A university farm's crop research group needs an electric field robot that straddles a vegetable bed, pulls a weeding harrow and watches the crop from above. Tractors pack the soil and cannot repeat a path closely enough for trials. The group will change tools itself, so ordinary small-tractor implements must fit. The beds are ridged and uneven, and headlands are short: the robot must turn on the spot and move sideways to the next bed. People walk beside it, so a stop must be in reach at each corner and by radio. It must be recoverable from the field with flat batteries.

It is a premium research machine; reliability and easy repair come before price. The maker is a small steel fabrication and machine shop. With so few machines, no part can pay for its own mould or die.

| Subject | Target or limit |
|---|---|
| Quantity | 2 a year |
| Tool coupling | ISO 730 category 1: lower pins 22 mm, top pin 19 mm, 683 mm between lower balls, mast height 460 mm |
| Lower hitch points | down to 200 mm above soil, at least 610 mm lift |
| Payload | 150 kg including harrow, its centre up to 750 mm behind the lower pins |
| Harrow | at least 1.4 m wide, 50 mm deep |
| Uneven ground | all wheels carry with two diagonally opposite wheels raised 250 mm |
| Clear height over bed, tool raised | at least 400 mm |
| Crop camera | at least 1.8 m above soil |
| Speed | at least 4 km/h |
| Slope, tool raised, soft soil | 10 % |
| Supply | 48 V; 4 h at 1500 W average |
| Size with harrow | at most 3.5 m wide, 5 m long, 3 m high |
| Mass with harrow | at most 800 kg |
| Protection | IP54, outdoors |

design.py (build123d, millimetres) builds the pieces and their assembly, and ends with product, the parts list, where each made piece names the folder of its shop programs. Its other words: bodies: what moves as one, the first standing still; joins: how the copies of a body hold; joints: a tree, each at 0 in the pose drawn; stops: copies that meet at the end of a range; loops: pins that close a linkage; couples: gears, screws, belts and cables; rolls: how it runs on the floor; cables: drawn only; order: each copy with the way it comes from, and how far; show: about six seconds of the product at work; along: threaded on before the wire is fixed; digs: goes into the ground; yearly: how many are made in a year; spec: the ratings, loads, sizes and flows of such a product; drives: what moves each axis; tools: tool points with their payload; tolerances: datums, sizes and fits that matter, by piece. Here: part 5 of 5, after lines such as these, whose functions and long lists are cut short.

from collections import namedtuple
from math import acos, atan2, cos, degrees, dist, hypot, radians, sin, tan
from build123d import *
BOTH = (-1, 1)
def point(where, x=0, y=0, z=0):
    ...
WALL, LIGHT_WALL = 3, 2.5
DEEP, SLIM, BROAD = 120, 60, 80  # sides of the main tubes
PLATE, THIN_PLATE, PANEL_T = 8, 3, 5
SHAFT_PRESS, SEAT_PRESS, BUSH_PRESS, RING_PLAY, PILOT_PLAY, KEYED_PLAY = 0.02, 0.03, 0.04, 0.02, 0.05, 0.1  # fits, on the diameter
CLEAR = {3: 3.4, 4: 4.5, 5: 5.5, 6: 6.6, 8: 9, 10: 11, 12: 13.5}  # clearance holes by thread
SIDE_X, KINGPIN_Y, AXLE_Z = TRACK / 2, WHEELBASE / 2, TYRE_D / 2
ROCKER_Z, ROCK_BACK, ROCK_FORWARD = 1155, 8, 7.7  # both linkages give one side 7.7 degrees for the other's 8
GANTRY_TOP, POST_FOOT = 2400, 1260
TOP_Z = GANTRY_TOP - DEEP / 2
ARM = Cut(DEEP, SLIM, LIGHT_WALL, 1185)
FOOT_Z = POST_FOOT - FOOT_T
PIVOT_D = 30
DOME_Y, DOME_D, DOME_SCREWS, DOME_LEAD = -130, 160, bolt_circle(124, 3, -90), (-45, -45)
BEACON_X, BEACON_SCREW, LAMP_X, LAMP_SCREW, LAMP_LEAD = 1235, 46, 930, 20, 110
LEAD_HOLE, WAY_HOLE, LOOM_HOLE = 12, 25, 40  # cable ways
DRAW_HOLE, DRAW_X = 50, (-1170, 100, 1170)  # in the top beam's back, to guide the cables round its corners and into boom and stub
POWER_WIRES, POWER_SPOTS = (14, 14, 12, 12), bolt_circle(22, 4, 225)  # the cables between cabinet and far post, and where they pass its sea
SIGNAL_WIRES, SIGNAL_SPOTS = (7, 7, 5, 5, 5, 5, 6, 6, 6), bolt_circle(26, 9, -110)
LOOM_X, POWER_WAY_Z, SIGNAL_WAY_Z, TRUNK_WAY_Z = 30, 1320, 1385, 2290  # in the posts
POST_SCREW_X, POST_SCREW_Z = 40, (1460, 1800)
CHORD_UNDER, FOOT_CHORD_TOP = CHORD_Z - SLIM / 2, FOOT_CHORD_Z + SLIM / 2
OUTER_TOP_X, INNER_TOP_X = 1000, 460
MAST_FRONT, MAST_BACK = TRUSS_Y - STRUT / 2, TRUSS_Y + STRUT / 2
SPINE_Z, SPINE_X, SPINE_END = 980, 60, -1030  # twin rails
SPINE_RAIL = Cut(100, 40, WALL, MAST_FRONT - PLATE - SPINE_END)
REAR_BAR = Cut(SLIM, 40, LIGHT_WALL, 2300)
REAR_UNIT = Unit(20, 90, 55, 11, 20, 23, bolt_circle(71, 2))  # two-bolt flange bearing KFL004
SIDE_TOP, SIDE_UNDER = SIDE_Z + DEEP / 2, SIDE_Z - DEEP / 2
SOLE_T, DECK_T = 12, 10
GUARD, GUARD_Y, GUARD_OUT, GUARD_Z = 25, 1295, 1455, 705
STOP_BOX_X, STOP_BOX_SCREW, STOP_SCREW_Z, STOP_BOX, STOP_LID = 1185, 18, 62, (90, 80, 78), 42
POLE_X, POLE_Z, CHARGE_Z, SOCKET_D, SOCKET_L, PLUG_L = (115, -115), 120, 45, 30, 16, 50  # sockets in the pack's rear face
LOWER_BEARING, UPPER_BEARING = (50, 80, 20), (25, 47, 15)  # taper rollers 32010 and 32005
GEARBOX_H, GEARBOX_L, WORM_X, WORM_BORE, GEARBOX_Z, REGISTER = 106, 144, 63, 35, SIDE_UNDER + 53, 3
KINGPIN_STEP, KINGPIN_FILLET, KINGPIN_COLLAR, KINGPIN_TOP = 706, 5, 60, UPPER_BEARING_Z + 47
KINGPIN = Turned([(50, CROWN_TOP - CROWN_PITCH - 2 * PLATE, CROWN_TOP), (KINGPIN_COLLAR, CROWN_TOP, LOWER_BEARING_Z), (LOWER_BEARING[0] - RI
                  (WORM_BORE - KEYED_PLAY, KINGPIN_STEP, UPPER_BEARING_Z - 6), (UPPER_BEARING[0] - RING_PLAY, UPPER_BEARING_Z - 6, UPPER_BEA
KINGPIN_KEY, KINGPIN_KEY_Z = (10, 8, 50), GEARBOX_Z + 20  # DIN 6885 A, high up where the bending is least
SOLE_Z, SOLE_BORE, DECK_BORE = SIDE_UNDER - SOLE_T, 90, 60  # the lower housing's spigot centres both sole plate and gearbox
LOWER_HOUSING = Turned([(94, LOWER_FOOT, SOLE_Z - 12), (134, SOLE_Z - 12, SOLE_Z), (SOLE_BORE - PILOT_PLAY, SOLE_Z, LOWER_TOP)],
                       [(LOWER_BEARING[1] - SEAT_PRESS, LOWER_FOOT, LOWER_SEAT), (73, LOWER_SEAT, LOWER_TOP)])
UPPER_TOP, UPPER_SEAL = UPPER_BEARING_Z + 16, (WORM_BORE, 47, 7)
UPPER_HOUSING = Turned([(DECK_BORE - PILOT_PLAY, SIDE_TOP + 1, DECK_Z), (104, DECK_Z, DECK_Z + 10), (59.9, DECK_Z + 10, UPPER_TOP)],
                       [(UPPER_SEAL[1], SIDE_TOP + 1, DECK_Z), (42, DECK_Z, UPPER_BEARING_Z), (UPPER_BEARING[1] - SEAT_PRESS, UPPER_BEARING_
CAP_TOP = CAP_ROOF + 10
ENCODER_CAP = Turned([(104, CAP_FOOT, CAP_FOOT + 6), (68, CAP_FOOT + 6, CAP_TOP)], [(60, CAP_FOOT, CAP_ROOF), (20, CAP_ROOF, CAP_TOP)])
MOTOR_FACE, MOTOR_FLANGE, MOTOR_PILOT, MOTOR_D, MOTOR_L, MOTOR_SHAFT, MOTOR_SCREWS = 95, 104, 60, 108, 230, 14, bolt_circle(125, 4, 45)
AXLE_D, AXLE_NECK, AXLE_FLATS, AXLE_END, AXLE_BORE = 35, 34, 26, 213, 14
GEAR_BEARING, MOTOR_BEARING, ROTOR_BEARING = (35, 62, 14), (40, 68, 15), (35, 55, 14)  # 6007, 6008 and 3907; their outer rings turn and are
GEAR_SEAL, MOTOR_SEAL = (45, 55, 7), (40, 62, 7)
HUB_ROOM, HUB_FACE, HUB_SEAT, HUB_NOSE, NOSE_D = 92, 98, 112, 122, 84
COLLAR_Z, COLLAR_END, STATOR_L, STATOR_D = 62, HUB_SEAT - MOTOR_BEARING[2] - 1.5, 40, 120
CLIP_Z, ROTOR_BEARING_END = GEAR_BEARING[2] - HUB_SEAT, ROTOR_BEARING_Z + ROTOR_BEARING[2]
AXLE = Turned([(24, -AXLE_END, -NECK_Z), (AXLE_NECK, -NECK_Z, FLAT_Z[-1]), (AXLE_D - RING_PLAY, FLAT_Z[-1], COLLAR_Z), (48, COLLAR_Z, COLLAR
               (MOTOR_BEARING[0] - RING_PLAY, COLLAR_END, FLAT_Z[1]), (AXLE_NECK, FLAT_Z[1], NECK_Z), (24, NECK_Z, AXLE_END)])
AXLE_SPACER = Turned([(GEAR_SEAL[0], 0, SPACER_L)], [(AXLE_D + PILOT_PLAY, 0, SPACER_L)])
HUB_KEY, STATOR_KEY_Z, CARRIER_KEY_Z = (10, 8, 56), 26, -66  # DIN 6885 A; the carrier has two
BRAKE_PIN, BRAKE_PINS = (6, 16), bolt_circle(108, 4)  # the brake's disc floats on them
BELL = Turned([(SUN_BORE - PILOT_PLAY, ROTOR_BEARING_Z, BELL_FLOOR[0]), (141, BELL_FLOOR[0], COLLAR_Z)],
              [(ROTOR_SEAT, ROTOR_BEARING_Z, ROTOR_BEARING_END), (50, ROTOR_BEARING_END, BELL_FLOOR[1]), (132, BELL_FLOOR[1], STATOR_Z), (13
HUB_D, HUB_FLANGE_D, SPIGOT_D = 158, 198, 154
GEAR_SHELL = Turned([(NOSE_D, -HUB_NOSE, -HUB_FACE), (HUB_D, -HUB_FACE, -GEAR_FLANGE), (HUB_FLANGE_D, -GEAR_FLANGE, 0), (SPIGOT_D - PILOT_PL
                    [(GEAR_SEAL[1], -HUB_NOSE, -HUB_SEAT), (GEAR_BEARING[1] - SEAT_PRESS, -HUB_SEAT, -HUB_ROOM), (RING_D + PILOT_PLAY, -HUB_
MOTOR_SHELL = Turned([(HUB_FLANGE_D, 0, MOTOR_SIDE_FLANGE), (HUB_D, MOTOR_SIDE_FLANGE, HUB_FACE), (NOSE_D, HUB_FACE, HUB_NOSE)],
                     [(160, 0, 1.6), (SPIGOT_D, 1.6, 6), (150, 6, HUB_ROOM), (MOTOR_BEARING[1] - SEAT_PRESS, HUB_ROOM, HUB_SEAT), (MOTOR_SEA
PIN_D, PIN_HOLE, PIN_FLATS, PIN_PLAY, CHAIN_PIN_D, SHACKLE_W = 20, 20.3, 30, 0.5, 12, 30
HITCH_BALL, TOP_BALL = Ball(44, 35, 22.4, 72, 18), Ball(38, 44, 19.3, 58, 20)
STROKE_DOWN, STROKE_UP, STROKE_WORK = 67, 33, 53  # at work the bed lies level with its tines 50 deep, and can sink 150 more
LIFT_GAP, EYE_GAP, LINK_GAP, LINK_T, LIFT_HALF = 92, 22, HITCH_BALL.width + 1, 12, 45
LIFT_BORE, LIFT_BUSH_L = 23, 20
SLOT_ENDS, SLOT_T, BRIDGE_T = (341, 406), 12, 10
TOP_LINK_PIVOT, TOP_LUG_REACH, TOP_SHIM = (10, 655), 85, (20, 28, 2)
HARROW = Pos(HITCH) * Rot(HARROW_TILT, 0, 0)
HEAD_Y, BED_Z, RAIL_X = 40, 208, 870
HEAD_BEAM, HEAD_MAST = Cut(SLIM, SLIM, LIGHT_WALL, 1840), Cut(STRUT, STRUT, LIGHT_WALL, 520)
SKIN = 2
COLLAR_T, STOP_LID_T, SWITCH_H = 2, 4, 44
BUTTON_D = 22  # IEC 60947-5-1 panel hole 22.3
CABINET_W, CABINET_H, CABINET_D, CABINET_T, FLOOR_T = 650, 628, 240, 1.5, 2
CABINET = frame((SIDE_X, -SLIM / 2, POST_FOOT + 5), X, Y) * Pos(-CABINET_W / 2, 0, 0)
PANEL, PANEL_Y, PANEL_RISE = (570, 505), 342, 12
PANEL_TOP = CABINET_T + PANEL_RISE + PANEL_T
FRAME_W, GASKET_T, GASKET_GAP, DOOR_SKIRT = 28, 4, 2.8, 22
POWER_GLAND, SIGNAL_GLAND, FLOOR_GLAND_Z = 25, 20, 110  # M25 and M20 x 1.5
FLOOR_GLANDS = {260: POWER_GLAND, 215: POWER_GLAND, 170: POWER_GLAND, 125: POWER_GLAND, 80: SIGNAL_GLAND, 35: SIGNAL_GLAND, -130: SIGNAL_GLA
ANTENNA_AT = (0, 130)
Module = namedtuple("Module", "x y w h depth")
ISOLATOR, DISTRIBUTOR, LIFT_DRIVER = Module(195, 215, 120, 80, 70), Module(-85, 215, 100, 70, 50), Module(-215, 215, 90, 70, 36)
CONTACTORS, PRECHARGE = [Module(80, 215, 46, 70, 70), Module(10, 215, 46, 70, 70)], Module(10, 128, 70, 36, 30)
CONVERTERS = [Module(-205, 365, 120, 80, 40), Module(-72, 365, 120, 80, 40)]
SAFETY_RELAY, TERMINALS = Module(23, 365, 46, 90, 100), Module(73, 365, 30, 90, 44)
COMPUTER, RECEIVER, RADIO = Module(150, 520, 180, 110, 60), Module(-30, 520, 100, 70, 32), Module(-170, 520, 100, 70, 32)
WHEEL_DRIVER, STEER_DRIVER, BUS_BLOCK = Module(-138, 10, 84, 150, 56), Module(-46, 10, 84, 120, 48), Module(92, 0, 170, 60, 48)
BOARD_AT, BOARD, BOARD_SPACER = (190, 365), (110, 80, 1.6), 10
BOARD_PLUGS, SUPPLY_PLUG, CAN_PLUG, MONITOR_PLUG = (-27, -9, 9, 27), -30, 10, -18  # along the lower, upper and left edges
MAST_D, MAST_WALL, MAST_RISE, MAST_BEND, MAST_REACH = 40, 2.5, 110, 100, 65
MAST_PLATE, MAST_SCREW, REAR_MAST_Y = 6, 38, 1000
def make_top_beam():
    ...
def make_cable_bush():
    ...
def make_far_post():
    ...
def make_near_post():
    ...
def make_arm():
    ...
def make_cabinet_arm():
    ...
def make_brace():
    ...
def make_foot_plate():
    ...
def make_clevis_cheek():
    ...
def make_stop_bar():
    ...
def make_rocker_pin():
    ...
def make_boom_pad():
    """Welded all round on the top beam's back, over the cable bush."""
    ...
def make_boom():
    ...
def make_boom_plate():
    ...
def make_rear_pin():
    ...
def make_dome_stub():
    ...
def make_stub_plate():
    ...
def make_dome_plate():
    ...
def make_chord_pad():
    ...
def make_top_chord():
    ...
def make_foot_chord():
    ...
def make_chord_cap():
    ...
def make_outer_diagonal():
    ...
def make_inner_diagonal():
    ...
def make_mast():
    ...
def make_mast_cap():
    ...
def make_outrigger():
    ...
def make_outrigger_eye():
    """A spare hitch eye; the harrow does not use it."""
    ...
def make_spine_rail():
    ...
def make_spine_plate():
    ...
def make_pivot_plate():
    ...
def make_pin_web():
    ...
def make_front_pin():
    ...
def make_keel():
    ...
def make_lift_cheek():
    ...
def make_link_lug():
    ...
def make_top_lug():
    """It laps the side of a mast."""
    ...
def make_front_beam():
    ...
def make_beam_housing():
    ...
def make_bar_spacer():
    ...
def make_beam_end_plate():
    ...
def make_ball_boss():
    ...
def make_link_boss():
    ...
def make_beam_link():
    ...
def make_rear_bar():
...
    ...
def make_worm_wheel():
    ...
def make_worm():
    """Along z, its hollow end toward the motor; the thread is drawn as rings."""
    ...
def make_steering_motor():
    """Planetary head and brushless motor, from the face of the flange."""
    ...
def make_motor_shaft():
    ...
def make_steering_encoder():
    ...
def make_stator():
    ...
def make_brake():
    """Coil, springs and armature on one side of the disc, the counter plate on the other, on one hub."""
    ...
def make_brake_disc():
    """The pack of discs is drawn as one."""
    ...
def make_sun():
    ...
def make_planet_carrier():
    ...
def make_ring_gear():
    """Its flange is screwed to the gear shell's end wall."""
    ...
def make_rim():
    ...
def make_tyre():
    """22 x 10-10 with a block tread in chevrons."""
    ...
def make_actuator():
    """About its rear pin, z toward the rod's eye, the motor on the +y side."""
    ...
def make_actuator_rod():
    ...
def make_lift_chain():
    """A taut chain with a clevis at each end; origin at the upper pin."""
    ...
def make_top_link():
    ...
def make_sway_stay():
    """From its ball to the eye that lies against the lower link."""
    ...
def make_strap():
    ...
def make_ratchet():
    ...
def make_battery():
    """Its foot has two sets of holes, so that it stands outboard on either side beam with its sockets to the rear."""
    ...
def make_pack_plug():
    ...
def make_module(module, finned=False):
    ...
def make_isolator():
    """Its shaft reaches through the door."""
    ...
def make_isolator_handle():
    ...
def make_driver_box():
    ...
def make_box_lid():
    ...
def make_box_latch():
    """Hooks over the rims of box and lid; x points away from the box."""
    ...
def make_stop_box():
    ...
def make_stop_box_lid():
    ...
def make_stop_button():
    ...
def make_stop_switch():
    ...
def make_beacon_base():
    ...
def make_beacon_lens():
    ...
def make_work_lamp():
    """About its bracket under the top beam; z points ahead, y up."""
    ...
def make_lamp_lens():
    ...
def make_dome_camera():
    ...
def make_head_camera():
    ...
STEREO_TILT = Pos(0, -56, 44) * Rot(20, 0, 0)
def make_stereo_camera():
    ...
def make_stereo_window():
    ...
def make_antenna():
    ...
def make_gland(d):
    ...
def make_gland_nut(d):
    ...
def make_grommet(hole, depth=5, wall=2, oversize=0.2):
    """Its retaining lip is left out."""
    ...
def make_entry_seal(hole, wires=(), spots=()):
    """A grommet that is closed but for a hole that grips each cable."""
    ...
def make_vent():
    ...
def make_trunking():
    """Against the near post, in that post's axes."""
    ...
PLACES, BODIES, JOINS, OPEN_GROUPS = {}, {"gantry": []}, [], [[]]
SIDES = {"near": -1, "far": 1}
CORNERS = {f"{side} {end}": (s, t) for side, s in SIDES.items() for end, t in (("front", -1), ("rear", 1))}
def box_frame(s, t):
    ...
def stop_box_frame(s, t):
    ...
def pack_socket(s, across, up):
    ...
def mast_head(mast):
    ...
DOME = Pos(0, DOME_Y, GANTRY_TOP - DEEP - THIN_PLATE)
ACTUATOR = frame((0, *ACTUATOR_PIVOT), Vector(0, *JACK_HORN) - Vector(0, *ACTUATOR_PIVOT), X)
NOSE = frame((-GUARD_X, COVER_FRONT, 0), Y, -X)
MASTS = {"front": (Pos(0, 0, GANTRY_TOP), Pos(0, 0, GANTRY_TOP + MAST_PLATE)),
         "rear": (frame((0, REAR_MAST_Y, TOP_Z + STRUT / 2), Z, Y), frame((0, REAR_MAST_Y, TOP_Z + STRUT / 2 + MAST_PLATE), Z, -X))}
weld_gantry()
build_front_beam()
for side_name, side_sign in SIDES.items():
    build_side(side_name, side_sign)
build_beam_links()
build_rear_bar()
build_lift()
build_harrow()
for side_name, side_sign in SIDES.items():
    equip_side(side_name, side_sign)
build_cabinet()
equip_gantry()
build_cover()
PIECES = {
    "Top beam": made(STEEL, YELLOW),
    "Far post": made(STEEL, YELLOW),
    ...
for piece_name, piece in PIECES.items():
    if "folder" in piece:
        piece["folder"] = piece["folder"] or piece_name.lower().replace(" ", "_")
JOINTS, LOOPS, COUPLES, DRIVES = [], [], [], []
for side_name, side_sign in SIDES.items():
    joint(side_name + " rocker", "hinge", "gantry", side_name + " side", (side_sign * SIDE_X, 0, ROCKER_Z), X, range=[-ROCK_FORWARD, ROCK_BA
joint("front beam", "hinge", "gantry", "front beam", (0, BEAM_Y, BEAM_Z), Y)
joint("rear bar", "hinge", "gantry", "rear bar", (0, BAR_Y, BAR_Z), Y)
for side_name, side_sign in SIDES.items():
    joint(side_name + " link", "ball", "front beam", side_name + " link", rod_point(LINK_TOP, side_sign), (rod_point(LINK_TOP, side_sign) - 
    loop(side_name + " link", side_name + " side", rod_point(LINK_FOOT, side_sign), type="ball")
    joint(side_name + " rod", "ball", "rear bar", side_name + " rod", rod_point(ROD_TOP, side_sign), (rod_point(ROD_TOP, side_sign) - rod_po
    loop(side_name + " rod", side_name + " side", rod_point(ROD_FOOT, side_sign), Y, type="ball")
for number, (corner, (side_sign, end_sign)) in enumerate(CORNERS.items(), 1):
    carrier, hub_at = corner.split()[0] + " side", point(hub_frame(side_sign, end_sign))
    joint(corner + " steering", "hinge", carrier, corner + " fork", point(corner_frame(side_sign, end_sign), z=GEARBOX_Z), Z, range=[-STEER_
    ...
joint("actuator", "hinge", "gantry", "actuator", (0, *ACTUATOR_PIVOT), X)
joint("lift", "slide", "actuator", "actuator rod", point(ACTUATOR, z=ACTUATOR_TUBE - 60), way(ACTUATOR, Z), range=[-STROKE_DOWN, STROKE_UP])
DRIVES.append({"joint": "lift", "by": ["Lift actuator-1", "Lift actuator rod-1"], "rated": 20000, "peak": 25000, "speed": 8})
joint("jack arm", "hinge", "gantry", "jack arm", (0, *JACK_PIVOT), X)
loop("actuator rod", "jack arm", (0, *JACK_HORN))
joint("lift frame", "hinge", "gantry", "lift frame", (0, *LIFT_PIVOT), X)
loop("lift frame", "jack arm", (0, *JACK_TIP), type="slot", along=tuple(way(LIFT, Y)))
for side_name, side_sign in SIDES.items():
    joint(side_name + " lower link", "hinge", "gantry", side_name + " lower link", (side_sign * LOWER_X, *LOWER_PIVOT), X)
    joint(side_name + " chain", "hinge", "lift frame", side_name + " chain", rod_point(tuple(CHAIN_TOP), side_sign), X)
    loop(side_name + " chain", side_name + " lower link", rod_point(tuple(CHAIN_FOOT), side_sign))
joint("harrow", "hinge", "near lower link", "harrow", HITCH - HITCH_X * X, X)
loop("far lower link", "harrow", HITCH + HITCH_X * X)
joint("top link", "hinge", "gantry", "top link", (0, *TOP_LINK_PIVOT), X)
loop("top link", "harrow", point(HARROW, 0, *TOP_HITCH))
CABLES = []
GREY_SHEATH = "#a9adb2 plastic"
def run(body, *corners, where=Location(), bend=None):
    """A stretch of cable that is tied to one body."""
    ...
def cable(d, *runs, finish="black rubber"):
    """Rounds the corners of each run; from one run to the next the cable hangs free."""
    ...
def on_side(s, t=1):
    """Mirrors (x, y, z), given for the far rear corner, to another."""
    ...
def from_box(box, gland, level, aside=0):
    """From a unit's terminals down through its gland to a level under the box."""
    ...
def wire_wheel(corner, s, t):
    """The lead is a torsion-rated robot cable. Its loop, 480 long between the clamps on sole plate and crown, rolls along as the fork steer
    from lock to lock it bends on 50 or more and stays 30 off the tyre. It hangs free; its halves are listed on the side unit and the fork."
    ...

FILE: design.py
def wire_corner(corner, s, t):
    side, box, at = corner.split()[0] + " side", box_frame(s, t), on_side(s, t)
    socket_y, socket_x, rise = KINGPIN_Y + MOTOR_FACE + MOTOR_L - 48, SIDE_X + WORM_X + MOTOR_D / 2 + 6, KINGPIN_Y - 86
    cable(8, run(side, *from_box(box, 2, 682), at(1410, rise, 682), at(1410, rise, GEARBOX_Z), at(1410, socket_y, GEARBOX_Z), at(socket_x, socket_y, GEARBOX_Z)), finish=GREY_SHEATH)
    cable(5, run(side, *from_box(box, 3, 694), at(1375, rise, 694), at(1375, rise, CAP_TOP + 64), at(SIDE_X, KINGPIN_Y, CAP_TOP + 64), at(SIDE_X, KINGPIN_Y, CAP_TOP + 36)), finish=GREY_SHEATH)
    stop_y = GUARD_Y + GUARD / 2 + STOP_BOX[1] / 2
    if corner == "near front":
        last = [at(STOP_BOX_X, stop_y, 880), *(tuple(point(NOSE * BUTTON_SEAT, z=-SKIN - depth)) for depth in (90, SWITCH_H))]
    else:
        last = [tuple(point(stop_box_frame(s, t), 0, STOP_BOX[1] / 2, STOP_BOX[2] + STOP_LID - STOP_LID_T - SWITCH_H))]
    cable(6, run(side, *from_box(box, 1, 690), at(1395, rise, 690), at(1395, rise, 745), at(1395, 1330, 745), at(1385, 1410, 698),
                 at(STOP_BOX_X, 1410, 698), at(STOP_BOX_X, stop_y, 698), *last))
    top = lambda module: module.y + module.h / 2
    for d, x, module, level, z in ((9, 60, WHEEL_DRIVER, 121, 36), (7, 30, STEER_DRIVER, 104, 22)):
        cable(d, run(side, (x, top(BUS_BLOCK), z), (x, level, z), (module.x, level, z), (module.x, top(module), z), where=box))


def past_clevis(s, x, y, z):
    """Where a cable takes hold on a side unit. The near ones come down behind the clevis, the far ones pass under it from the cabinet."""
    return [(-x, y, z)] if s < 0 else [(x, -60, 1070), (x, y, 1070)]


def feed_run(s, t):
    """From beside the rocker along the side beam's outer face to a corner's bus block."""
    at, lane, level = on_side(s, t), 1310, 664
    high = 885 if t > 0 else level + 90
    return run(("near", "far")[s > 0] + " side", *past_clevis(s, lane, 110, 1000), (s * lane, 110, high), at(lane, 440, high), at(lane, 540, level), *from_box(box_frame(s, t), 4, level)[::-1], bend=44)


def signal_run(s, t):
    """Behind the rocker upright, down the side beam's inner face and along its lower edge to a corner's bus block."""
    at, face, y = on_side(s, t), SIDE_X - BROAD / 2 - 4, BROAD / 2 + 20 + 4 * t
    return run(("near", "far")[s > 0] + " side", *past_clevis(s, 1298, y, 1060), (s * 1298, y, 975), (s * (face - 6), y, 975), at(face, 10, 930), at(face, 10, 880), at(face, 140, SIDE_UNDER - 6),
               at(face, 500, SIDE_UNDER - 6), at(SIDE_X, 580, 676), *from_box(box_frame(s, t), 5, 676, -3)[::-1])


def pack_run(s, pole):
    """Down outboard of the rocker to a pack's plug; the inboard one is reached behind the upright."""
    x, y, z = pack_socket(s, pole, POLE_Z)
    lane = [*past_clevis(s, s * x, 100, 1040), (x, 100, z)] if s * pole > 0 else [*past_clevis(s, 1360, 140, 1040), (s * 1360, 140, z), (x, 140, z)]
    return run(("near", "far")[s > 0] + " side", *lane, (x, y + PLUG_L, z))


def in_cabinet(*corners):
    return [tuple(point(CABINET, *corner)) for corner in corners]


def under(module, aside=0, z=45):
    return module.x + aside, module.y - module.h / 2, z


def over(module, aside=0, z=40):
    return module.x + aside, module.y + module.h / 2, z


def up_far_post(inside, way_z, offset, level):
    """From terminals in the cabinet through the far post's hole, and up the post to a level in the top beam."""
    x, z, y = SIDE_X + LOOM_X + offset[0], way_z + offset[1], 14 - offset[1] / 2
    return [*in_cabinet(*inside), (x, -SLIM / 2 - 32, z), (x, y, z), (x, y, level)], y


def wire_sides():
    glands = iter(FLOOR_GLANDS)
    floor = [next(glands) for wire in POWER_WIRES][::-1]
    for k, (d, offset, x) in enumerate(zip(POWER_WIRES, POWER_SPOTS, floor)):
        module, reach = (DISTRIBUTOR, lambda s: feed_run(s, BOTH[k])) if k < 2 else (ISOLATOR, lambda s: pack_run(s, POLE_X[k - 2]))
        far, near, bend, level = under(module, 20 * (k % 2) - 35), under(module, 20 * (k % 2) + 15), 3.1 * d, 2298 + 15 * k
        cable(d, run("gantry", far, (far[0], 90, far[2]), (x, 50, FLOOR_GLAND_Z), (x, -45, FLOOR_GLAND_Z), where=CABINET, bend=bend), reach(1))
        start, y = up_far_post([near, (near[0], POWER_WAY_Z + offset[1] - point(CABINET).Z, near[2])], POWER_WAY_Z, offset, level)
        x, z = -SIDE_X - LOOM_X - offset[0], POWER_WAY_Z + offset[1]
        cable(d, run("gantry", *start, (x, y, level), (x, -y, 2100), (x, -y, z), (x, 110, z), (x, 110, FOOT_Z), bend=bend), reach(-1))
    for k, t in enumerate(BOTH):
        x, pole = next(glands), TERMINALS.x + 12 * k - 6
        far, near = ([(pole, TERMINALS.y + row, z) for z in (PANEL_TOP + TERMINALS.depth, level)] for row, level in ((35, FLOOR_GLAND_Z), (-35, 98)))
        cable(7, run("gantry", *far, (pole, 200, FLOOR_GLAND_Z), (x, 80, FLOOR_GLAND_Z), (x, -45, FLOOR_GLAND_Z), where=CABINET), signal_run(1, t), finish=GREY_SHEATH)
        start, y = up_far_post([*near, (pole, 260, 98), (130, 110, 98)], SIGNAL_WAY_Z, SIGNAL_SPOTS[k], 2358 + 8 * k)
        x, trunk = -SIDE_X - POST_SCREW_X + 9 * k - 4.5, SLIM / 2 + 14
        cable(7, run("gantry", *start, (x, -20, 2358 + 8 * k), (x, -20, TRUNK_WAY_Z), (x, trunk, TRUNK_WAY_Z), (x, trunk, 1345), (x, 84, 1345), (x, 84, FOOT_Z)),
              signal_run(-1, t), finish=GREY_SHEATH)
    for side, s in SIDES.items():
        x, y, z = pack_socket(s, POLE_X[1], CHARGE_Z)
        cable(5, run(side + " side", (x, y, z), (x, 440, z), (x, 540, 690), *from_box(box_frame(s, 1), 5, 690, 3.5)[::-1]))
    x, last, face = next(glands), under(LIFT_DRIVER, z=36), MAST_FRONT - 6
    gland, rail = point(CABINET, x, -90, FLOOR_GLAND_Z), SPINE_X + SPINE_RAIL.h / 2 + 5
    cable(9, run("gantry", *in_cabinet(last, (last[0], 120, last[2]), (x, 50, FLOOR_GLAND_Z)), tuple(gland), (1150, -300, gland.Z), (1150, face, CHORD_UNDER + 5), (INNER_TOP_X, face, CHORD_UNDER + 5),
                 (165, face, SPINE_Z), (rail, -200, SPINE_Z), (rail, -930, SPINE_Z), (rail, -930, 1085), (30, -925, 1085)),
          run("actuator", (0, 65, 0), (0, 65, 24), where=ACTUATOR))


def wire_gantry():
    edge, board_z = BOARD_AT[1] - BOARD[1] / 2, PANEL_TOP + BOARD_SPACER + 6
    for k, (x, terminal) in enumerate(((-BEACON_X, 0), (BEACON_X, 1), (-LAMP_X, 2), (LAMP_X, 3))):
        lane, plug, level = 300 - 6 * k, BOARD_AT[0] + BOARD_PLUGS[terminal], 2372 if k < 2 else 2310
        inside = [(plug, edge, board_z), (plug, lane, board_z), (272, lane, board_z), (272, SIGNAL_WAY_Z - point(CABINET).Z + 45, board_z)]
        start, y = up_far_post(inside, SIGNAL_WAY_Z, SIGNAL_SPOTS[k + 2], level)
        if k < 2:
            last = [(x, 0, level), (x, 0, GANTRY_TOP + 4)]
        else:
            hole, low = x - LAMP_LEAD, GANTRY_TOP - DEEP - 35
            last = [(hole + 200, -18, level), (hole, 0, level), (hole, 0, low), (hole, -66, low), (hole, -66, 2308), (x - 59, -66, 2308)]
        cable(5, run("gantry", *start, *last))
    lead = point(DOME, *DOME_LEAD)
    goals = [[(0, 0, TOP_Z), (0, lead.Y, TOP_Z), (lead.X, lead.Y, TOP_Z), tuple(lead)]]
    for foot, mast in MASTS.values():
        bend = [(0, 0, MAST_RISE + 0.59 * MAST_BEND), (0, -0.41 * MAST_BEND, MAST_RISE + MAST_BEND), (0, -MAST_BEND - MAST_REACH - MAST_PLATE, MAST_RISE + MAST_BEND)]
        goals.append([(0, y, TOP_Z) for y in sorted({0, point(mast).Y})] + [tuple(point(mast, *spot)) for spot in bend])
    for k, goal in enumerate(goals):
        socket, z = COMPUTER.y - 20 + 20 * k, 50 + 8 * k
        inside = [(COMPUTER.x + COMPUTER.w / 2, socket, z), (272, socket, z), (272, SIGNAL_WAY_Z - point(CABINET).Z + 60, z)]
        start, y = up_far_post(inside, SIGNAL_WAY_Z, SIGNAL_SPOTS[k + 6], TOP_Z)
        cable(6, run("gantry", *start, (200, -8, TOP_Z), *goal), finish=GREY_SHEATH)
    face = mast_head(MASTS["front"][1]) * Pos(0, 0, MAST_PLATE)
    cable(4, run("gantry", (-39, 0, 14), (-58, 0, 14), (-58, -70, -70), (-58, -170, -40), *(tuple(point(STEREO_TILT, -58, y, 18)) for y in (-80, -17)), where=face, bend=45))


def wire_cabinet():
    def link(d, *corners, finish="black rubber"):
        cable(d, run("gantry", *corners, where=CABINET), finish=finish)

    board = Module(*BOARD_AT, *BOARD[:2], 0)
    board_z = PANEL_TOP + BOARD_SPACER + 6
    for d, z, row in ((18, 45, [ISOLATOR, *CONTACTORS, DISTRIBUTOR]), (8, 35, [DISTRIBUTOR, LIFT_DRIVER]), (6, board_z, [TERMINALS, SAFETY_RELAY, CONVERTERS[1]]), (6, 32, [COMPUTER, RECEIVER, RADIO])):
        for first, second in zip(row, row[1:]):
            link(d, (first.x - first.w / 2, first.y, z), (second.x + second.w / 2, second.y, z))
    for k, converter in enumerate(CONVERTERS):
        start, last, lane = over(ISOLATOR, 15 * k - 50, 44 + 8 * k), under(converter, z=44 + 4 * k), 284 + 8 * k
        link(6, start, (start[0], lane, start[2]), (last[0], lane, last[2]), last)
    first, second = CONTACTORS
    start, last = under(SAFETY_RELAY, 12, 70), over(first, z=70)
    link(4, start, (start[0], 298, 70), (last[0], 272, 70), last)
    start, last, lane = under(SAFETY_RELAY, -12, 70), (PRECHARGE.x - PRECHARGE.w / 2, PRECHARGE.y, 38), PRECHARGE.x - PRECHARGE.w / 2 - 16
    link(4, start, (start[0], 285, 70), (lane, 265, 85), (lane, 170, 85), (lane, last[1], last[2]), last)
    for d, aside in ((5, -16), (4, 0), (5, 16)):  # to the second contactor's two poles and its coil
        link(d, over(PRECHARGE, aside), under(second, aside, 40))
    for k, last in enumerate((over(board, SUPPLY_PLUG, board_z), under(COMPUTER, -60, 48))):
        start = over(CONVERTERS[0], 20 * k, 36 + 12 * k)
        link(6, start, (start[0], 438, start[2]), (last[0], 438, last[2]), last)
    link(5, over(board, CAN_PLUG, board_z), under(COMPUTER, board.x + CAN_PLUG - COMPUTER.x, board_z), finish=GREY_SHEATH)
    link(5, (board.x - board.w / 2, board.y + MONITOR_PLUG, board_z), (TERMINALS.x + TERMINALS.w / 2, board.y + MONITOR_PLUG, board_z))
    link(5, under(COMPUTER, TERMINALS.x - COMPUTER.x, 58), over(TERMINALS, z=58), finish=GREY_SHEATH)
    start, last = under(TERMINALS, z=34), over(LIFT_DRIVER, z=34)
    link(5, start, (start[0], 290, 34), (last[0], 290, 34), last, finish=GREY_SHEATH)
    start, last = under(RADIO, z=32), over(SAFETY_RELAY, z=60)
    link(4, start, (start[0], 455, 32), (last[0], 448, 60), last)
    for k, module in enumerate((RECEIVER, RADIO)):
        x, last = ANTENNA_AT[0] + 2 - 4 * k, over(module, z=32)
        link(3, (x, CABINET_H + CABINET_T - 14, ANTENNA_AT[1]), (x, 590, ANTENNA_AT[1]), (last[0], 590, last[2]), last)


for corner_name, (side_sign, end_sign) in CORNERS.items():
    wire_wheel(corner_name, side_sign, end_sign)
    wire_corner(corner_name, side_sign, end_sign)
wire_sides()
wire_gantry()
wire_cabinet()


def copies(piece, shape):
    return [spot * shape for spot in PLACES[piece]]


if __name__ == "__main__":
    assembly = Compound(children=[
        *copies("Top beam", make_top_beam()),  # Top beam
        *copies("Far post", make_far_post()),  # Far post
        *copies("Near post", make_near_post()),  # Near post
        *copies("Arm", make_arm()),  # Arm
        *copies("Cabinet arm", make_cabinet_arm()),  # Cabinet arm
        *copies("Brace", make_brace()),  # Brace
        *copies("Foot plate", make_foot_plate()),  # Foot plate
        *copies("Clevis cheek", make_clevis_cheek()),  # Clevis cheek
        *copies("Stop bar", make_stop_bar()),  # Stop bar
        *copies("Boom pad", make_boom_pad()),  # Boom pad
        *copies("Boom", make_boom()),  # Boom
        *copies("Boom plate", make_boom_plate()),  # Boom plate
        *copies("Rear pin", make_rear_pin()),  # Rear pin
        *copies("Dome stub", make_dome_stub()),  # Dome stub
        *copies("Stub plate", make_stub_plate()),  # Stub plate
        *copies("Dome plate", make_dome_plate()),  # Dome plate
        *copies("Chord pad", make_chord_pad()),  # Chord pad
        *copies("Top chord", make_top_chord()),  # Top chord
        *copies("Foot chord", make_foot_chord()),  # Foot chord
        *copies("Chord cap", make_chord_cap()),  # Chord cap
        *copies("Outer diagonal", make_outer_diagonal()),  # Outer diagonal
        *copies("Inner diagonal", make_inner_diagonal()),  # Inner diagonal
        *copies("Mast", make_mast()),  # Mast
        *copies("Mast cap", make_mast_cap()),  # Mast cap
        *copies("Outrigger", make_outrigger()),  # Outrigger
        *copies("Outrigger eye", make_outrigger_eye()),  # Outrigger eye
        *copies("Spine rail", make_spine_rail()),  # Spine rail
        *copies("Spine plate", make_spine_plate()),  # Spine plate
        *copies("Pivot plate", make_pivot_plate()),  # Pivot plate
        *copies("Pin web", make_pin_web()),  # Pin web
        *copies("Front pin", make_front_pin()),  # Front pin
        *copies("Keel", make_keel()),  # Keel
        *copies("Lift cheek", make_lift_cheek()),  # Lift cheek
        *copies("Link lug", make_link_lug()),  # Link lug
        *copies("Mast lug", make_top_lug()),  # Mast lug
        *copies("Front beam", make_front_beam()),  # Front beam
        *copies("Beam end plate", make_beam_end_plate()),  # Beam end plate
        *copies("Ball boss", make_ball_boss()),  # Ball boss
        *copies("Rear bar", make_rear_bar()),  # Rear bar
        *copies("Drop rod", make_drop_rod()),  # Drop rod
        *copies("Rod plug", make_rod_plug()),  # Rod plug
        *copies("Jack arm", make_jack_arm()),  # Jack arm
        *copies("Lift boss", make_lift_boss()),  # Lift boss
        *copies("Nose lug", make_nose_lug()),  # Nose lug
        *copies("Nose plate", make_nose_plate()),  # Nose plate
        *copies("Lift arm", make_lift_arm()),  # Lift arm
        *copies("Lift arm cap", make_lift_arm_cap()),  # Lift arm cap
        *copies("Lift bridge", make_lift_bridge()),  # Lift bridge
        *copies("Chain lug", make_chain_lug()),  # Chain lug
        *copies("Beam link", make_beam_link()),  # Beam link
        *copies("Side beam", make_side_beam()),  # Side beam
        *copies("Side beam cap", make_side_beam_cap()),  # Side beam cap

        *copies("Side beam bulkhead", make_side_beam_bulkhead()),  # Side beam bulkhead
        *copies("Link boss", make_link_boss()),  # Link boss
        *copies("Rocker upright", make_rocker_upright()),  # Rocker upright
        *copies("Rocker boss", make_rocker_boss()),  # Rocker boss
        *copies("Buffer plate", make_buffer_plate()),  # Buffer plate
        *copies("Rod upright", make_rod_upright()),  # Rod upright
        *copies("Sole plate", make_sole_plate()),  # Sole plate
        *copies("Deck plate", make_deck_plate()),  # Deck plate
        *copies("Stop peg", make_stop_peg()),  # Stop peg
        *copies("Guard post", make_guard_post()),  # Guard post
        *copies("Guard bar", make_guard_bar()),  # Guard bar
        *copies("Box bar", make_box_bar()),  # Box bar
        *copies("Fork leg", make_fork_leg()),  # Fork leg
        *copies("Torque plate", make_torque_plate()),  # Torque plate
        *copies("Crown plate", make_crown_plate()),  # Crown plate
        *copies("Lower link", make_lower_link()),  # Lower link
        *copies("Head beam", make_head_beam()),  # Head beam
        *copies("Head mast", make_head_mast()),  # Head mast
        *copies("Head cap", make_head_cap()),  # Head cap
        *copies("Hitch lug", make_hitch_lug()),  # Hitch lug
        *copies("Rail lug", make_rail_lug()),  # Rail lug
        *copies("Top lug", make_top_lug()),  # Top lug
        *copies("Head strap lug", make_strap_lug()),  # Head strap lug
        *copies("Harrow rail", make_harrow_rail()),  # Harrow rail
        *copies("Tine bar", make_tine_bar()),  # Tine bar
        *copies("Second tine bar", make_second_tine_bar()),  # Second tine bar
        *copies("Middle tine bar", make_middle_tine_bar()),  # Middle tine bar
        *copies("Rail strap lug", make_strap_lug()),  # Rail strap lug
        *copies("Rocker pin", make_rocker_pin()),  # Rocker pin
        *copies("Cheek pin", make_cheek_pin()),  # Cheek pin
        *copies("Cable bush", make_cable_bush()),  # Cable bush
        *copies("Beam housing", make_beam_housing()),  # Beam housing
        *copies("Slot lug", make_slot_lug()),  # Slot lug
        *copies("Eye pin", make_eye_pin()),  # Eye pin
        *copies("Link pin", make_link_pin()),  # Link pin
        *copies("Top pin", make_top_pin()),  # Top pin
        *copies("Ball sleeve", make_ball_sleeve()),  # Ball sleeve
        *copies("Bar spacer", make_bar_spacer()),  # Bar spacer
        *copies("Kingpin", make_kingpin()),  # Kingpin
        *copies("Axle", make_axle()),  # Axle
        *copies("Axle spacer", make_axle_spacer()),  # Axle spacer
        *copies("Lower housing", make_lower_housing()),  # Lower housing
        *copies("Upper housing", make_upper_housing()),  # Upper housing
        *copies("Rotor bell", make_rotor_bell()),  # Rotor bell
        *copies("Encoder cap", make_encoder_cap()),  # Encoder cap
        *copies("Gear shell", make_gear_shell()),  # Gear shell
        *copies("Motor shell", make_motor_shell()),  # Motor shell
        *copies("Tine", make_tine()),  # Tine
        *copies("Heat plate", make_heat_plate()),  # Heat plate
        *copies("Battery tray", make_battery_tray()),  # Battery tray
        *copies("Mounting panel", make_mounting_panel()),  # Mounting panel
        *copies("Cover stay", make_cover_stay()),  # Cover stay
        *copies("Cover side", make_cover_side()),  # Cover side
        *copies("Cover nose", make_cover_nose()),  # Cover nose
        *copies("Cover cheek", make_cover_cheek()),  # Cover cheek
        *copies("Cover door", make_cover_door()),  # Cover door
        *copies("Cabinet shell", make_cabinet_shell()),  # Cabinet shell
        *copies("Cabinet roof", make_cabinet_roof()),  # Cabinet roof
        *copies("Cabinet floor", make_cabinet_floor()),  # Cabinet floor
        *copies("Door frame", make_door_frame()),  # Door frame
        *copies("Cabinet door", make_cabinet_door()),  # Cabinet door
        *copies("Door gasket", make_door_gasket()),  # Door gasket
        *copies("Gearbox gasket", make_gearbox_gasket()),  # Gearbox gasket
        *copies("Interface board", make_interface_board()),  # Interface board
        *copies("Camera mast", make_camera_mast()),  # Camera mast
        *copies("Mast foot", make_mast_foot()),  # Mast foot
        *copies("Mast head", make_mast_head()),  # Mast head
        *copies("Tine bolt", make_tine_bolt()),  # Tine bolt
        *copies("Stator key", make_key(HUB_KEY)),  # Stator key
        *copies("Carrier key", make_key(HUB_KEY)),  # Carrier key
        *copies("Kingpin key", make_key(KINGPIN_KEY)),  # Kingpin key
        *copies("Slot pin", make_clevis_pin(PIN_D, EYE_GAP + 2 * SLOT_T)),  # Slot pin
        *copies("Circlip", make_circlip(PIN_D)),  # Circlip
        *copies("Hub circlip", make_bore_circlip()),  # Hub circlip
        *copies("Pin washer", make_ring(*WASHER[12])),  # Pin washer
        *copies("Top shim", make_ring(*TOP_SHIM)),  # Top shim
        *copies("Shackle bolt", make_hex_bolt(CHAIN_PIN_D, 50)),  # Shackle bolt
        *copies("Lead grommet", make_grommet(LEAD_HOLE, WALL)),  # Lead grommet
        *copies("Way grommet", make_grommet(WAY_HOLE)),  # Way grommet
        *copies("Loom grommet", make_grommet(LOOM_HOLE)),  # Loom grommet
        *copies("Power entry seal", make_entry_seal(LOOM_HOLE, POWER_WIRES, POWER_SPOTS)),  # Power entry seal
        *copies("Signal entry seal", make_entry_seal(LOOM_HOLE, SIGNAL_WIRES, SIGNAL_SPOTS)),  # Signal entry seal
        *copies("Blanking plug", make_entry_seal(DRAW_HOLE)),  # Blanking plug
        *copies("Pivot bush", make_pivot_bush()),  # Pivot bush
        *copies("Lift bush", make_ring(PIN_D + 0.02, LIFT_BORE + BUSH_PRESS, LIFT_BUSH_L)),  # Lift bush
        *copies("Buffer", make_buffer()),  # Buffer
        *copies("Arm plug", make_tube_plug(ARM)),  # Arm plug
        *copies("Bar plug", make_tube_plug(REAR_BAR)),  # Bar plug
        *copies("Head plug", make_tube_plug(HEAD_BEAM)),  # Head plug
        *copies("Rivet nut", make_rivet_nut(6)),  # Rivet nut
        *copies("Large rivet nut", make_rivet_nut(8)),  # Large rivet nut
        *copies("Door rivet nut", make_rivet_nut(6, GASKET_GAP)),  # Door rivet nut
        *copies("Encoder magnet", make_magnet_screw()),  # Encoder magnet
        *copies("Lead seal", make_grommet(AXLE_BORE, 10, 1, 0.6)),  # Lead seal
        *copies("Lead clamp", make_lead_clamp()),  # Lead clamp
        *copies("Bar bearing housing", make_unit_housing(REAR_UNIT)),  # Bar bearing housing
        *copies("Bar bearing ring", make_unit_ring(REAR_UNIT)),  # Bar bearing ring
        *copies("Link ball", make_ball()),  # Link ball
        *copies("Link race", make_ball_race()),  # Link race
        *copies("Rod end", make_rod_end()),  # Rod end
        *copies("Rod end ball", make_ball()),  # Rod end ball
        *copies("Lower cone", make_taper_ring(LOWER_BEARING, False)),  # Lower cone
        *copies("Lower cup", make_taper_ring(LOWER_BEARING, True)),  # Lower cup
        *copies("Upper cone", make_taper_ring(UPPER_BEARING, False)),  # Upper cone
        *copies("Upper cup", make_taper_ring(UPPER_BEARING, True)),  # Upper cup
        *copies("Lower seal", make_lip_seal(KINGPIN_COLLAR, LOWER_BEARING[1], 8)),  # Lower seal
        *copies("Upper seal", make_lip_seal(*UPPER_SEAL)),  # Upper seal
        *copies("Gear shell seal", make_lip_seal(*GEAR_SEAL)),  # Gear shell seal
        *copies("Motor shell seal", make_lip_seal(*MOTOR_SEAL)),  # Motor shell seal
        *copies("Steering gearbox", make_gearbox_case()),  # Steering gearbox
        *copies("Worm wheel", make_worm_wheel()),  # Worm wheel
        *copies("Worm", make_worm()),  # Worm
        *copies("Steering motor", make_steering_motor()),  # Steering motor
        *copies("Steering motor shaft", make_motor_shaft()),  # Steering motor shaft
        *copies("Steering encoder", make_steering_encoder()),  # Steering encoder
        *copies("Wheel stator", make_stator()),  # Wheel stator
        *copies("Wheel magnet ring", make_ring(STATOR_D + 1.6, 133.9, STATOR_L - 3)),  # Wheel magnet ring
        *copies("Wheel brake", make_brake()),  # Wheel brake
        *copies("Brake disc", make_brake_disc()),  # Brake disc
        *copies("Rotor bearing inner", make_ball_ring(ROTOR_BEARING, False)),  # Rotor bearing inner
        *copies("Rotor bearing outer", make_ball_ring(ROTOR_BEARING, True)),  # Rotor bearing outer
        *copies("Gear bearing inner", make_ball_ring(GEAR_BEARING, False)),  # Gear bearing inner
        *copies("Gear bearing outer", make_ball_ring(GEAR_BEARING, True)),  # Gear bearing outer
        *copies("Motor bearing inner", make_ball_ring(MOTOR_BEARING, False)),  # Motor bearing inner
        *copies("Motor bearing outer", make_ball_ring(MOTOR_BEARING, True)),  # Motor bearing outer
        *copies("Reducer sun", make_sun()),  # Reducer sun
        *copies("Reducer planet carrier", make_planet_carrier()),  # Reducer planet carrier
        *copies("Reducer ring", make_ring_gear()),  # Reducer ring
        *copies("Rim", make_rim()),  # Rim
        *copies("Tyre", make_tyre()),  # Tyre
        *copies("Lift actuator", make_actuator()),  # Lift actuator
        *copies("Lift actuator rod", make_actuator_rod()),  # Lift actuator rod
        *copies("Lift chain", make_lift_chain()),  # Lift chain
        *copies("Top link", make_top_link()),  # Top link
        *copies("Top link ball", make_hitch_ball(TOP_BALL)),  # Top link ball
        *copies("Ball end", make_ball_end()),  # Ball end
        *copies("Hitch ball", make_hitch_ball(HITCH_BALL)),  # Hitch ball
        *copies("Sway stay", make_sway_stay()),  # Sway stay
        *copies("Sway stay ball", make_hitch_ball(HITCH_BALL)),  # Sway stay ball
        *copies("Strap", make_strap()),  # Strap
        *copies("Ratchet", make_ratchet()),  # Ratchet
        *copies("Battery", make_battery()),  # Battery
        *copies("Pack plug", make_pack_plug()),  # Pack plug
        *copies("Driver box", make_driver_box()),  # Driver box
        *copies("Box lid", make_box_lid()),  # Box lid
        *copies("Box latch", make_box_latch()),  # Box latch
        *copies("Wheel controller", make_module(WHEEL_DRIVER, True)),  # Wheel controller
        *copies("Steering controller", make_module(STEER_DRIVER, True)),  # Steering controller
        *copies("Bus block", make_module(BUS_BLOCK)),  # Bus block
        *copies("Isolator", make_isolator()),  # Isolator
        *copies("Contactor", make_module(CONTACTORS[0])),  # Contactor
        *copies("Precharge unit", make_module(PRECHARGE)),  # Precharge unit
        *copies("Distribution block", make_module(DISTRIBUTOR)),  # Distribution block
        *copies("Lift controller", make_module(LIFT_DRIVER, True)),  # Lift controller
        *copies("Converter 24 V", make_module(CONVERTERS[0], True)),  # Converter 24 V
        *copies("Converter 12 V", make_module(CONVERTERS[1], True)),  # Converter 12 V
        *copies("Safety relay", make_module(SAFETY_RELAY)),  # Safety relay
        *copies("Signal terminals", make_module(TERMINALS)),  # Signal terminals
        *copies("Computer", make_module(COMPUTER, True)),  # Computer
        *copies("Positioning receiver", make_module(RECEIVER)),  # Positioning receiver
        *copies("Radio", make_module(RADIO)),  # Radio
        *copies("Positioning antenna", make_antenna()),  # Positioning antenna
        *copies("Board spacer", make_board_spacer()),  # Board spacer
        *copies("Panel spacer", make_ring(CLEAR[6], 14, PANEL_RISE)),  # Panel spacer
        *copies("Large gland", make_gland(POWER_GLAND)),  # Large gland
        *copies("Large gland nut", make_gland_nut(POWER_GLAND)),  # Large gland nut
        *copies("Small gland", make_gland(SIGNAL_GLAND)),  # Small gland
        *copies("Small gland nut", make_gland_nut(SIGNAL_GLAND)),  # Small gland nut
        *copies("Cabinet vent", make_vent()),  # Cabinet vent
        *copies("Isolator handle", make_isolator_handle()),  # Isolator handle
        *copies("Stop box", make_stop_box()),  # Stop box
        *copies("Stop box lid", make_stop_box_lid()),  # Stop box lid
        *copies("Stop button", make_stop_button()),  # Stop button
        *copies("Stop collar", make_ring(BUTTON_D + 0.3, 66, COLLAR_T)),  # Stop collar
        *copies("Stop switch", make_stop_switch()),  # Stop switch
        *copies("Beacon base", make_beacon_base()),  # Beacon base
        *copies("Beacon lens", make_beacon_lens()),  # Beacon lens
        *copies("Work lamp", make_work_lamp()),  # Work lamp
        *copies("Work lamp lens", make_lamp_lens()),  # Work lamp lens
        *copies("Dome camera", make_dome_camera()),  # Dome camera
        *copies("Head camera", make_head_camera()),  # Head camera
        *copies("Stereo camera", make_stereo_camera()),  # Stereo camera
        *copies("Stereo camera window", make_stereo_window()),  # Stereo camera window
        *copies("Trunking", make_trunking()),  # Trunking
        *copies("Pivot washer", make_ring(*WASHER[24])),  # Pivot washer
        *copies("Bolt washer", make_ring(*WASHER[16])),  # Bolt washer
        *copies("Rocker nut", make_lock_nut(24)),  # Rocker nut
        *copies("Beam nut", make_lock_nut(24)),  # Beam nut
        *copies("Bolt nut", make_lock_nut(16)),  # Bolt nut
        *copies("Pin nut", make_lock_nut(12)),  # Pin nut
        *copies("Rail nut", make_lock_nut(12)),  # Rail nut
        *copies("Harrow nut", make_lock_nut(10)),  # Harrow nut
        *copies("Axle nut", make_lock_nut(24)),  # Axle nut
        *copies("Kingpin nut", make_lock_nut(24)),  # Kingpin nut
        *copies("Rod nut", make_thin_nut(16)),  # Rod nut
        *copies("Antenna nut", make_thin_nut(16)),  # Antenna nut
        *copies("Housing screw, thread lock", make_cap_screw(8, 40)),  # Housing screw, thread lock
        *copies("Cap screw, thread lock", make_cap_screw(8, 25)),  # Cap screw, thread lock
        *copies("Motor screw, thread lock", make_cap_screw(8, 20)),  # Motor screw, thread lock
        *copies("Wheel bolt, thread lock", make_hex_bolt(8, 25)),  # Wheel bolt, thread lock
        *copies("Shell screw, thread lock", make_cap_screw(5, 20)),  # Shell screw, thread lock
        *copies("Flange screw, nylon patch", make_cap_screw(6, 20)),  # Flange screw, nylon patch
        *copies("Link screw, thread lock", make_cap_screw(16, 50)),  # Link screw, thread lock
        *copies("Rod bolt, thread lock", make_hex_bolt(16, 50)),  # Rod bolt, thread lock
        *copies("Foot bolt", make_hex_bolt(16, 100)),  # Foot bolt
        *copies("Rail bolt", make_hex_bolt(12, 70)),  # Rail bolt
        *copies("Strap bolt", make_hex_bolt(10, 30)),  # Strap bolt
        *copies("Ring screw, thread lock", make_cap_screw(6, 14)),  # Ring screw, thread lock
        *copies("Rotor screw, thread lock", make_cap_screw(5, 12)),  # Rotor screw, thread lock
        *copies("Brake pin", make_ring(0, *BRAKE_PIN)),  # Brake pin
        *copies("Oil plug, thread lock", make_button_screw(8, 8)),  # Oil plug, thread lock
        *copies("Torque screw, thread lock", make_hex_bolt(8, 16)),  # Torque screw, thread lock
        *copies("Clamp screw, nylon patch", make_cap_screw(6, 10)),  # Clamp screw, nylon patch
        *copies("Ear screw, nylon patch", make_cap_screw(6, 16)),  # Ear screw, nylon patch
        *copies("Pad bolt, thread lock", make_hex_bolt(8, 25)),  # Pad bolt, thread lock
        *copies("Beam stud", make_set_screw(8, 40)),  # Beam stud
        *copies("Stud nut", make_thin_nut(8)),  # Stud nut
        *copies("Post screw", make_button_screw(5, 40)),  # Post screw
        *copies("Post nut", make_lock_nut(5)),  # Post nut
        *copies("Box screw, nylon patch", make_cap_screw(6, 12)),  # Box screw, nylon patch
        *copies("Heat plate screw", make_cap_screw(4, 12)),  # Heat plate screw
        *copies("Module screw, nylon patch", make_cap_screw(4, 8)),  # Module screw, nylon patch
        *copies("Stop box screw", make_cap_screw(5, 35)),  # Stop box screw
        *copies("Camera screw", make_cap_screw(5, 16)),  # Camera screw
        *copies("Board screw", make_cap_screw(3, 6)),  # Board screw
        *copies("Cover screw, nylon patch", make_button_screw(5, 10)),  # Cover screw, nylon patch
        *copies("Cabinet screw, nylon patch", make_button_screw(6, 16)),  # Cabinet screw, nylon patch
        *copies("Panel screw", make_button_screw(6, 20)),  # Panel screw
        *copies("Door nut", make_clinch_nut()),  # Door nut
        *copies("Hub O-ring", make_o_ring(SPIGOT_D)),  # Hub O-ring
        *copies("Spacer O-ring", make_o_ring(AXLE_D)),  # Spacer O-ring
    ])


def steer(front, rear):
    return {f"{corner} steering": front if t < 0 else rear for corner, (s, t) in CORNERS.items()}


def seats(piece, inside=(), outside=(), lengths=()):
    """Holds the numbered steps of a turned piece to the bands of a bearing seat or pilot, and faces at (radius, z) to 0.05."""
    rounds = [(piece.inside[k], "JS7") for k in inside] + [(piece.outside[k], "js6") for k in outside]
    return {"general": "ISO 2768-mK", "features": [{"at": [d / 2, 0, (z0 + z1) / 2], "size": band, "ra": 0.8} for (d, z0, z1), band in rounds]
            + [{"at": [r, 0, z], "place": 0.05} for r, z in lengths]}


def bored(d, z):
    return {"general": "ISO 2768-mK", "features": [{"at": [d / 2, 0, z], "size": "H7", "ra": 1.6}]}


TOLERANCES = {
    "Kingpin": seats(KINGPIN, outside=(1, 2, 3, 4)),
    "Lower housing": seats(LOWER_HOUSING, (0,), (2,)),
    "Upper housing": seats(UPPER_HOUSING, (0, 2), (0, 2)),
    "Encoder cap": seats(ENCODER_CAP, (0,)),
    "Sole plate": bored(SOLE_BORE, SOLE_T / 2),
    "Deck plate": bored(DECK_BORE, DECK_T / 2),
    "Clevis cheek": bored(PIVOT_D, PLATE / 2),
    "Axle": seats(AXLE, outside=(2, 4)),
    "Axle spacer": seats(AXLE_SPACER, (0,), (0,)),
    "Rotor bell": seats(BELL, (0, 3), (0,), [(26, ROTOR_BEARING_END)]),
    "Gear shell": seats(GEAR_SHELL, (0, 1, 2), (3,), [(29, -HUB_SEAT)]),
    "Motor shell": seats(MOTOR_SHELL, (1, 3, 4)),
}


product = {
    "name": "Four-wheel-steered agricultural field robot",
    "yearly": 2,
    "pieces": PIECES,
    "bodies": BODIES,
    "joins": JOINS,
    "joints": JOINTS,
    "loops": LOOPS,
    "couples": COUPLES,
    "drives": DRIVES,
    "stops": [{"joint": side + " rocker", "at": angle, "between": [f"Buffer-{2 * k + n}", f"Stop bar-{2 * k + n}"]}
              for k, side in enumerate(SIDES) for n, angle in ((1, ROCK_BACK), (2, -ROCK_FORWARD))],
    "tools": [{"on": "Head beam-1", "at": tuple(point(HARROW, 0, HEAD_Y, BED_Z - SLIM / 2)), "payload_kg": 150}],
    "rolls": {"along": [0, -1, 0], "wheels": [[corner + " wheel", f"Tyre-{k}"] for k, corner in enumerate(CORNERS, 1)]},
    "digs": [f"Tine-{k + 1}" for k in range(len(PLACES["Tine"]))],
    "tolerances": TOLERANCES,
    "cables": CABLES,
    "order": OPEN_GROUPS[0],
    "show": [{"light": True, "seconds": 0.5},
             {"move": {"lift": -STROKE_WORK}, "seconds": 1.5},
             {"move": {"roll": 1200}, "seconds": 2},
             {"move": {"lift": 0}, "seconds": 1},
             {"move": steer(60, -60), "seconds": 1},
             {"move": steer(0, 0), "seconds": 1}],
    "spec": {"grams": 634000,
             "volts": 48, "watts": 1500, "run_hours": 4, "ip": 54, "use": "vehicle, outdoor"},
}
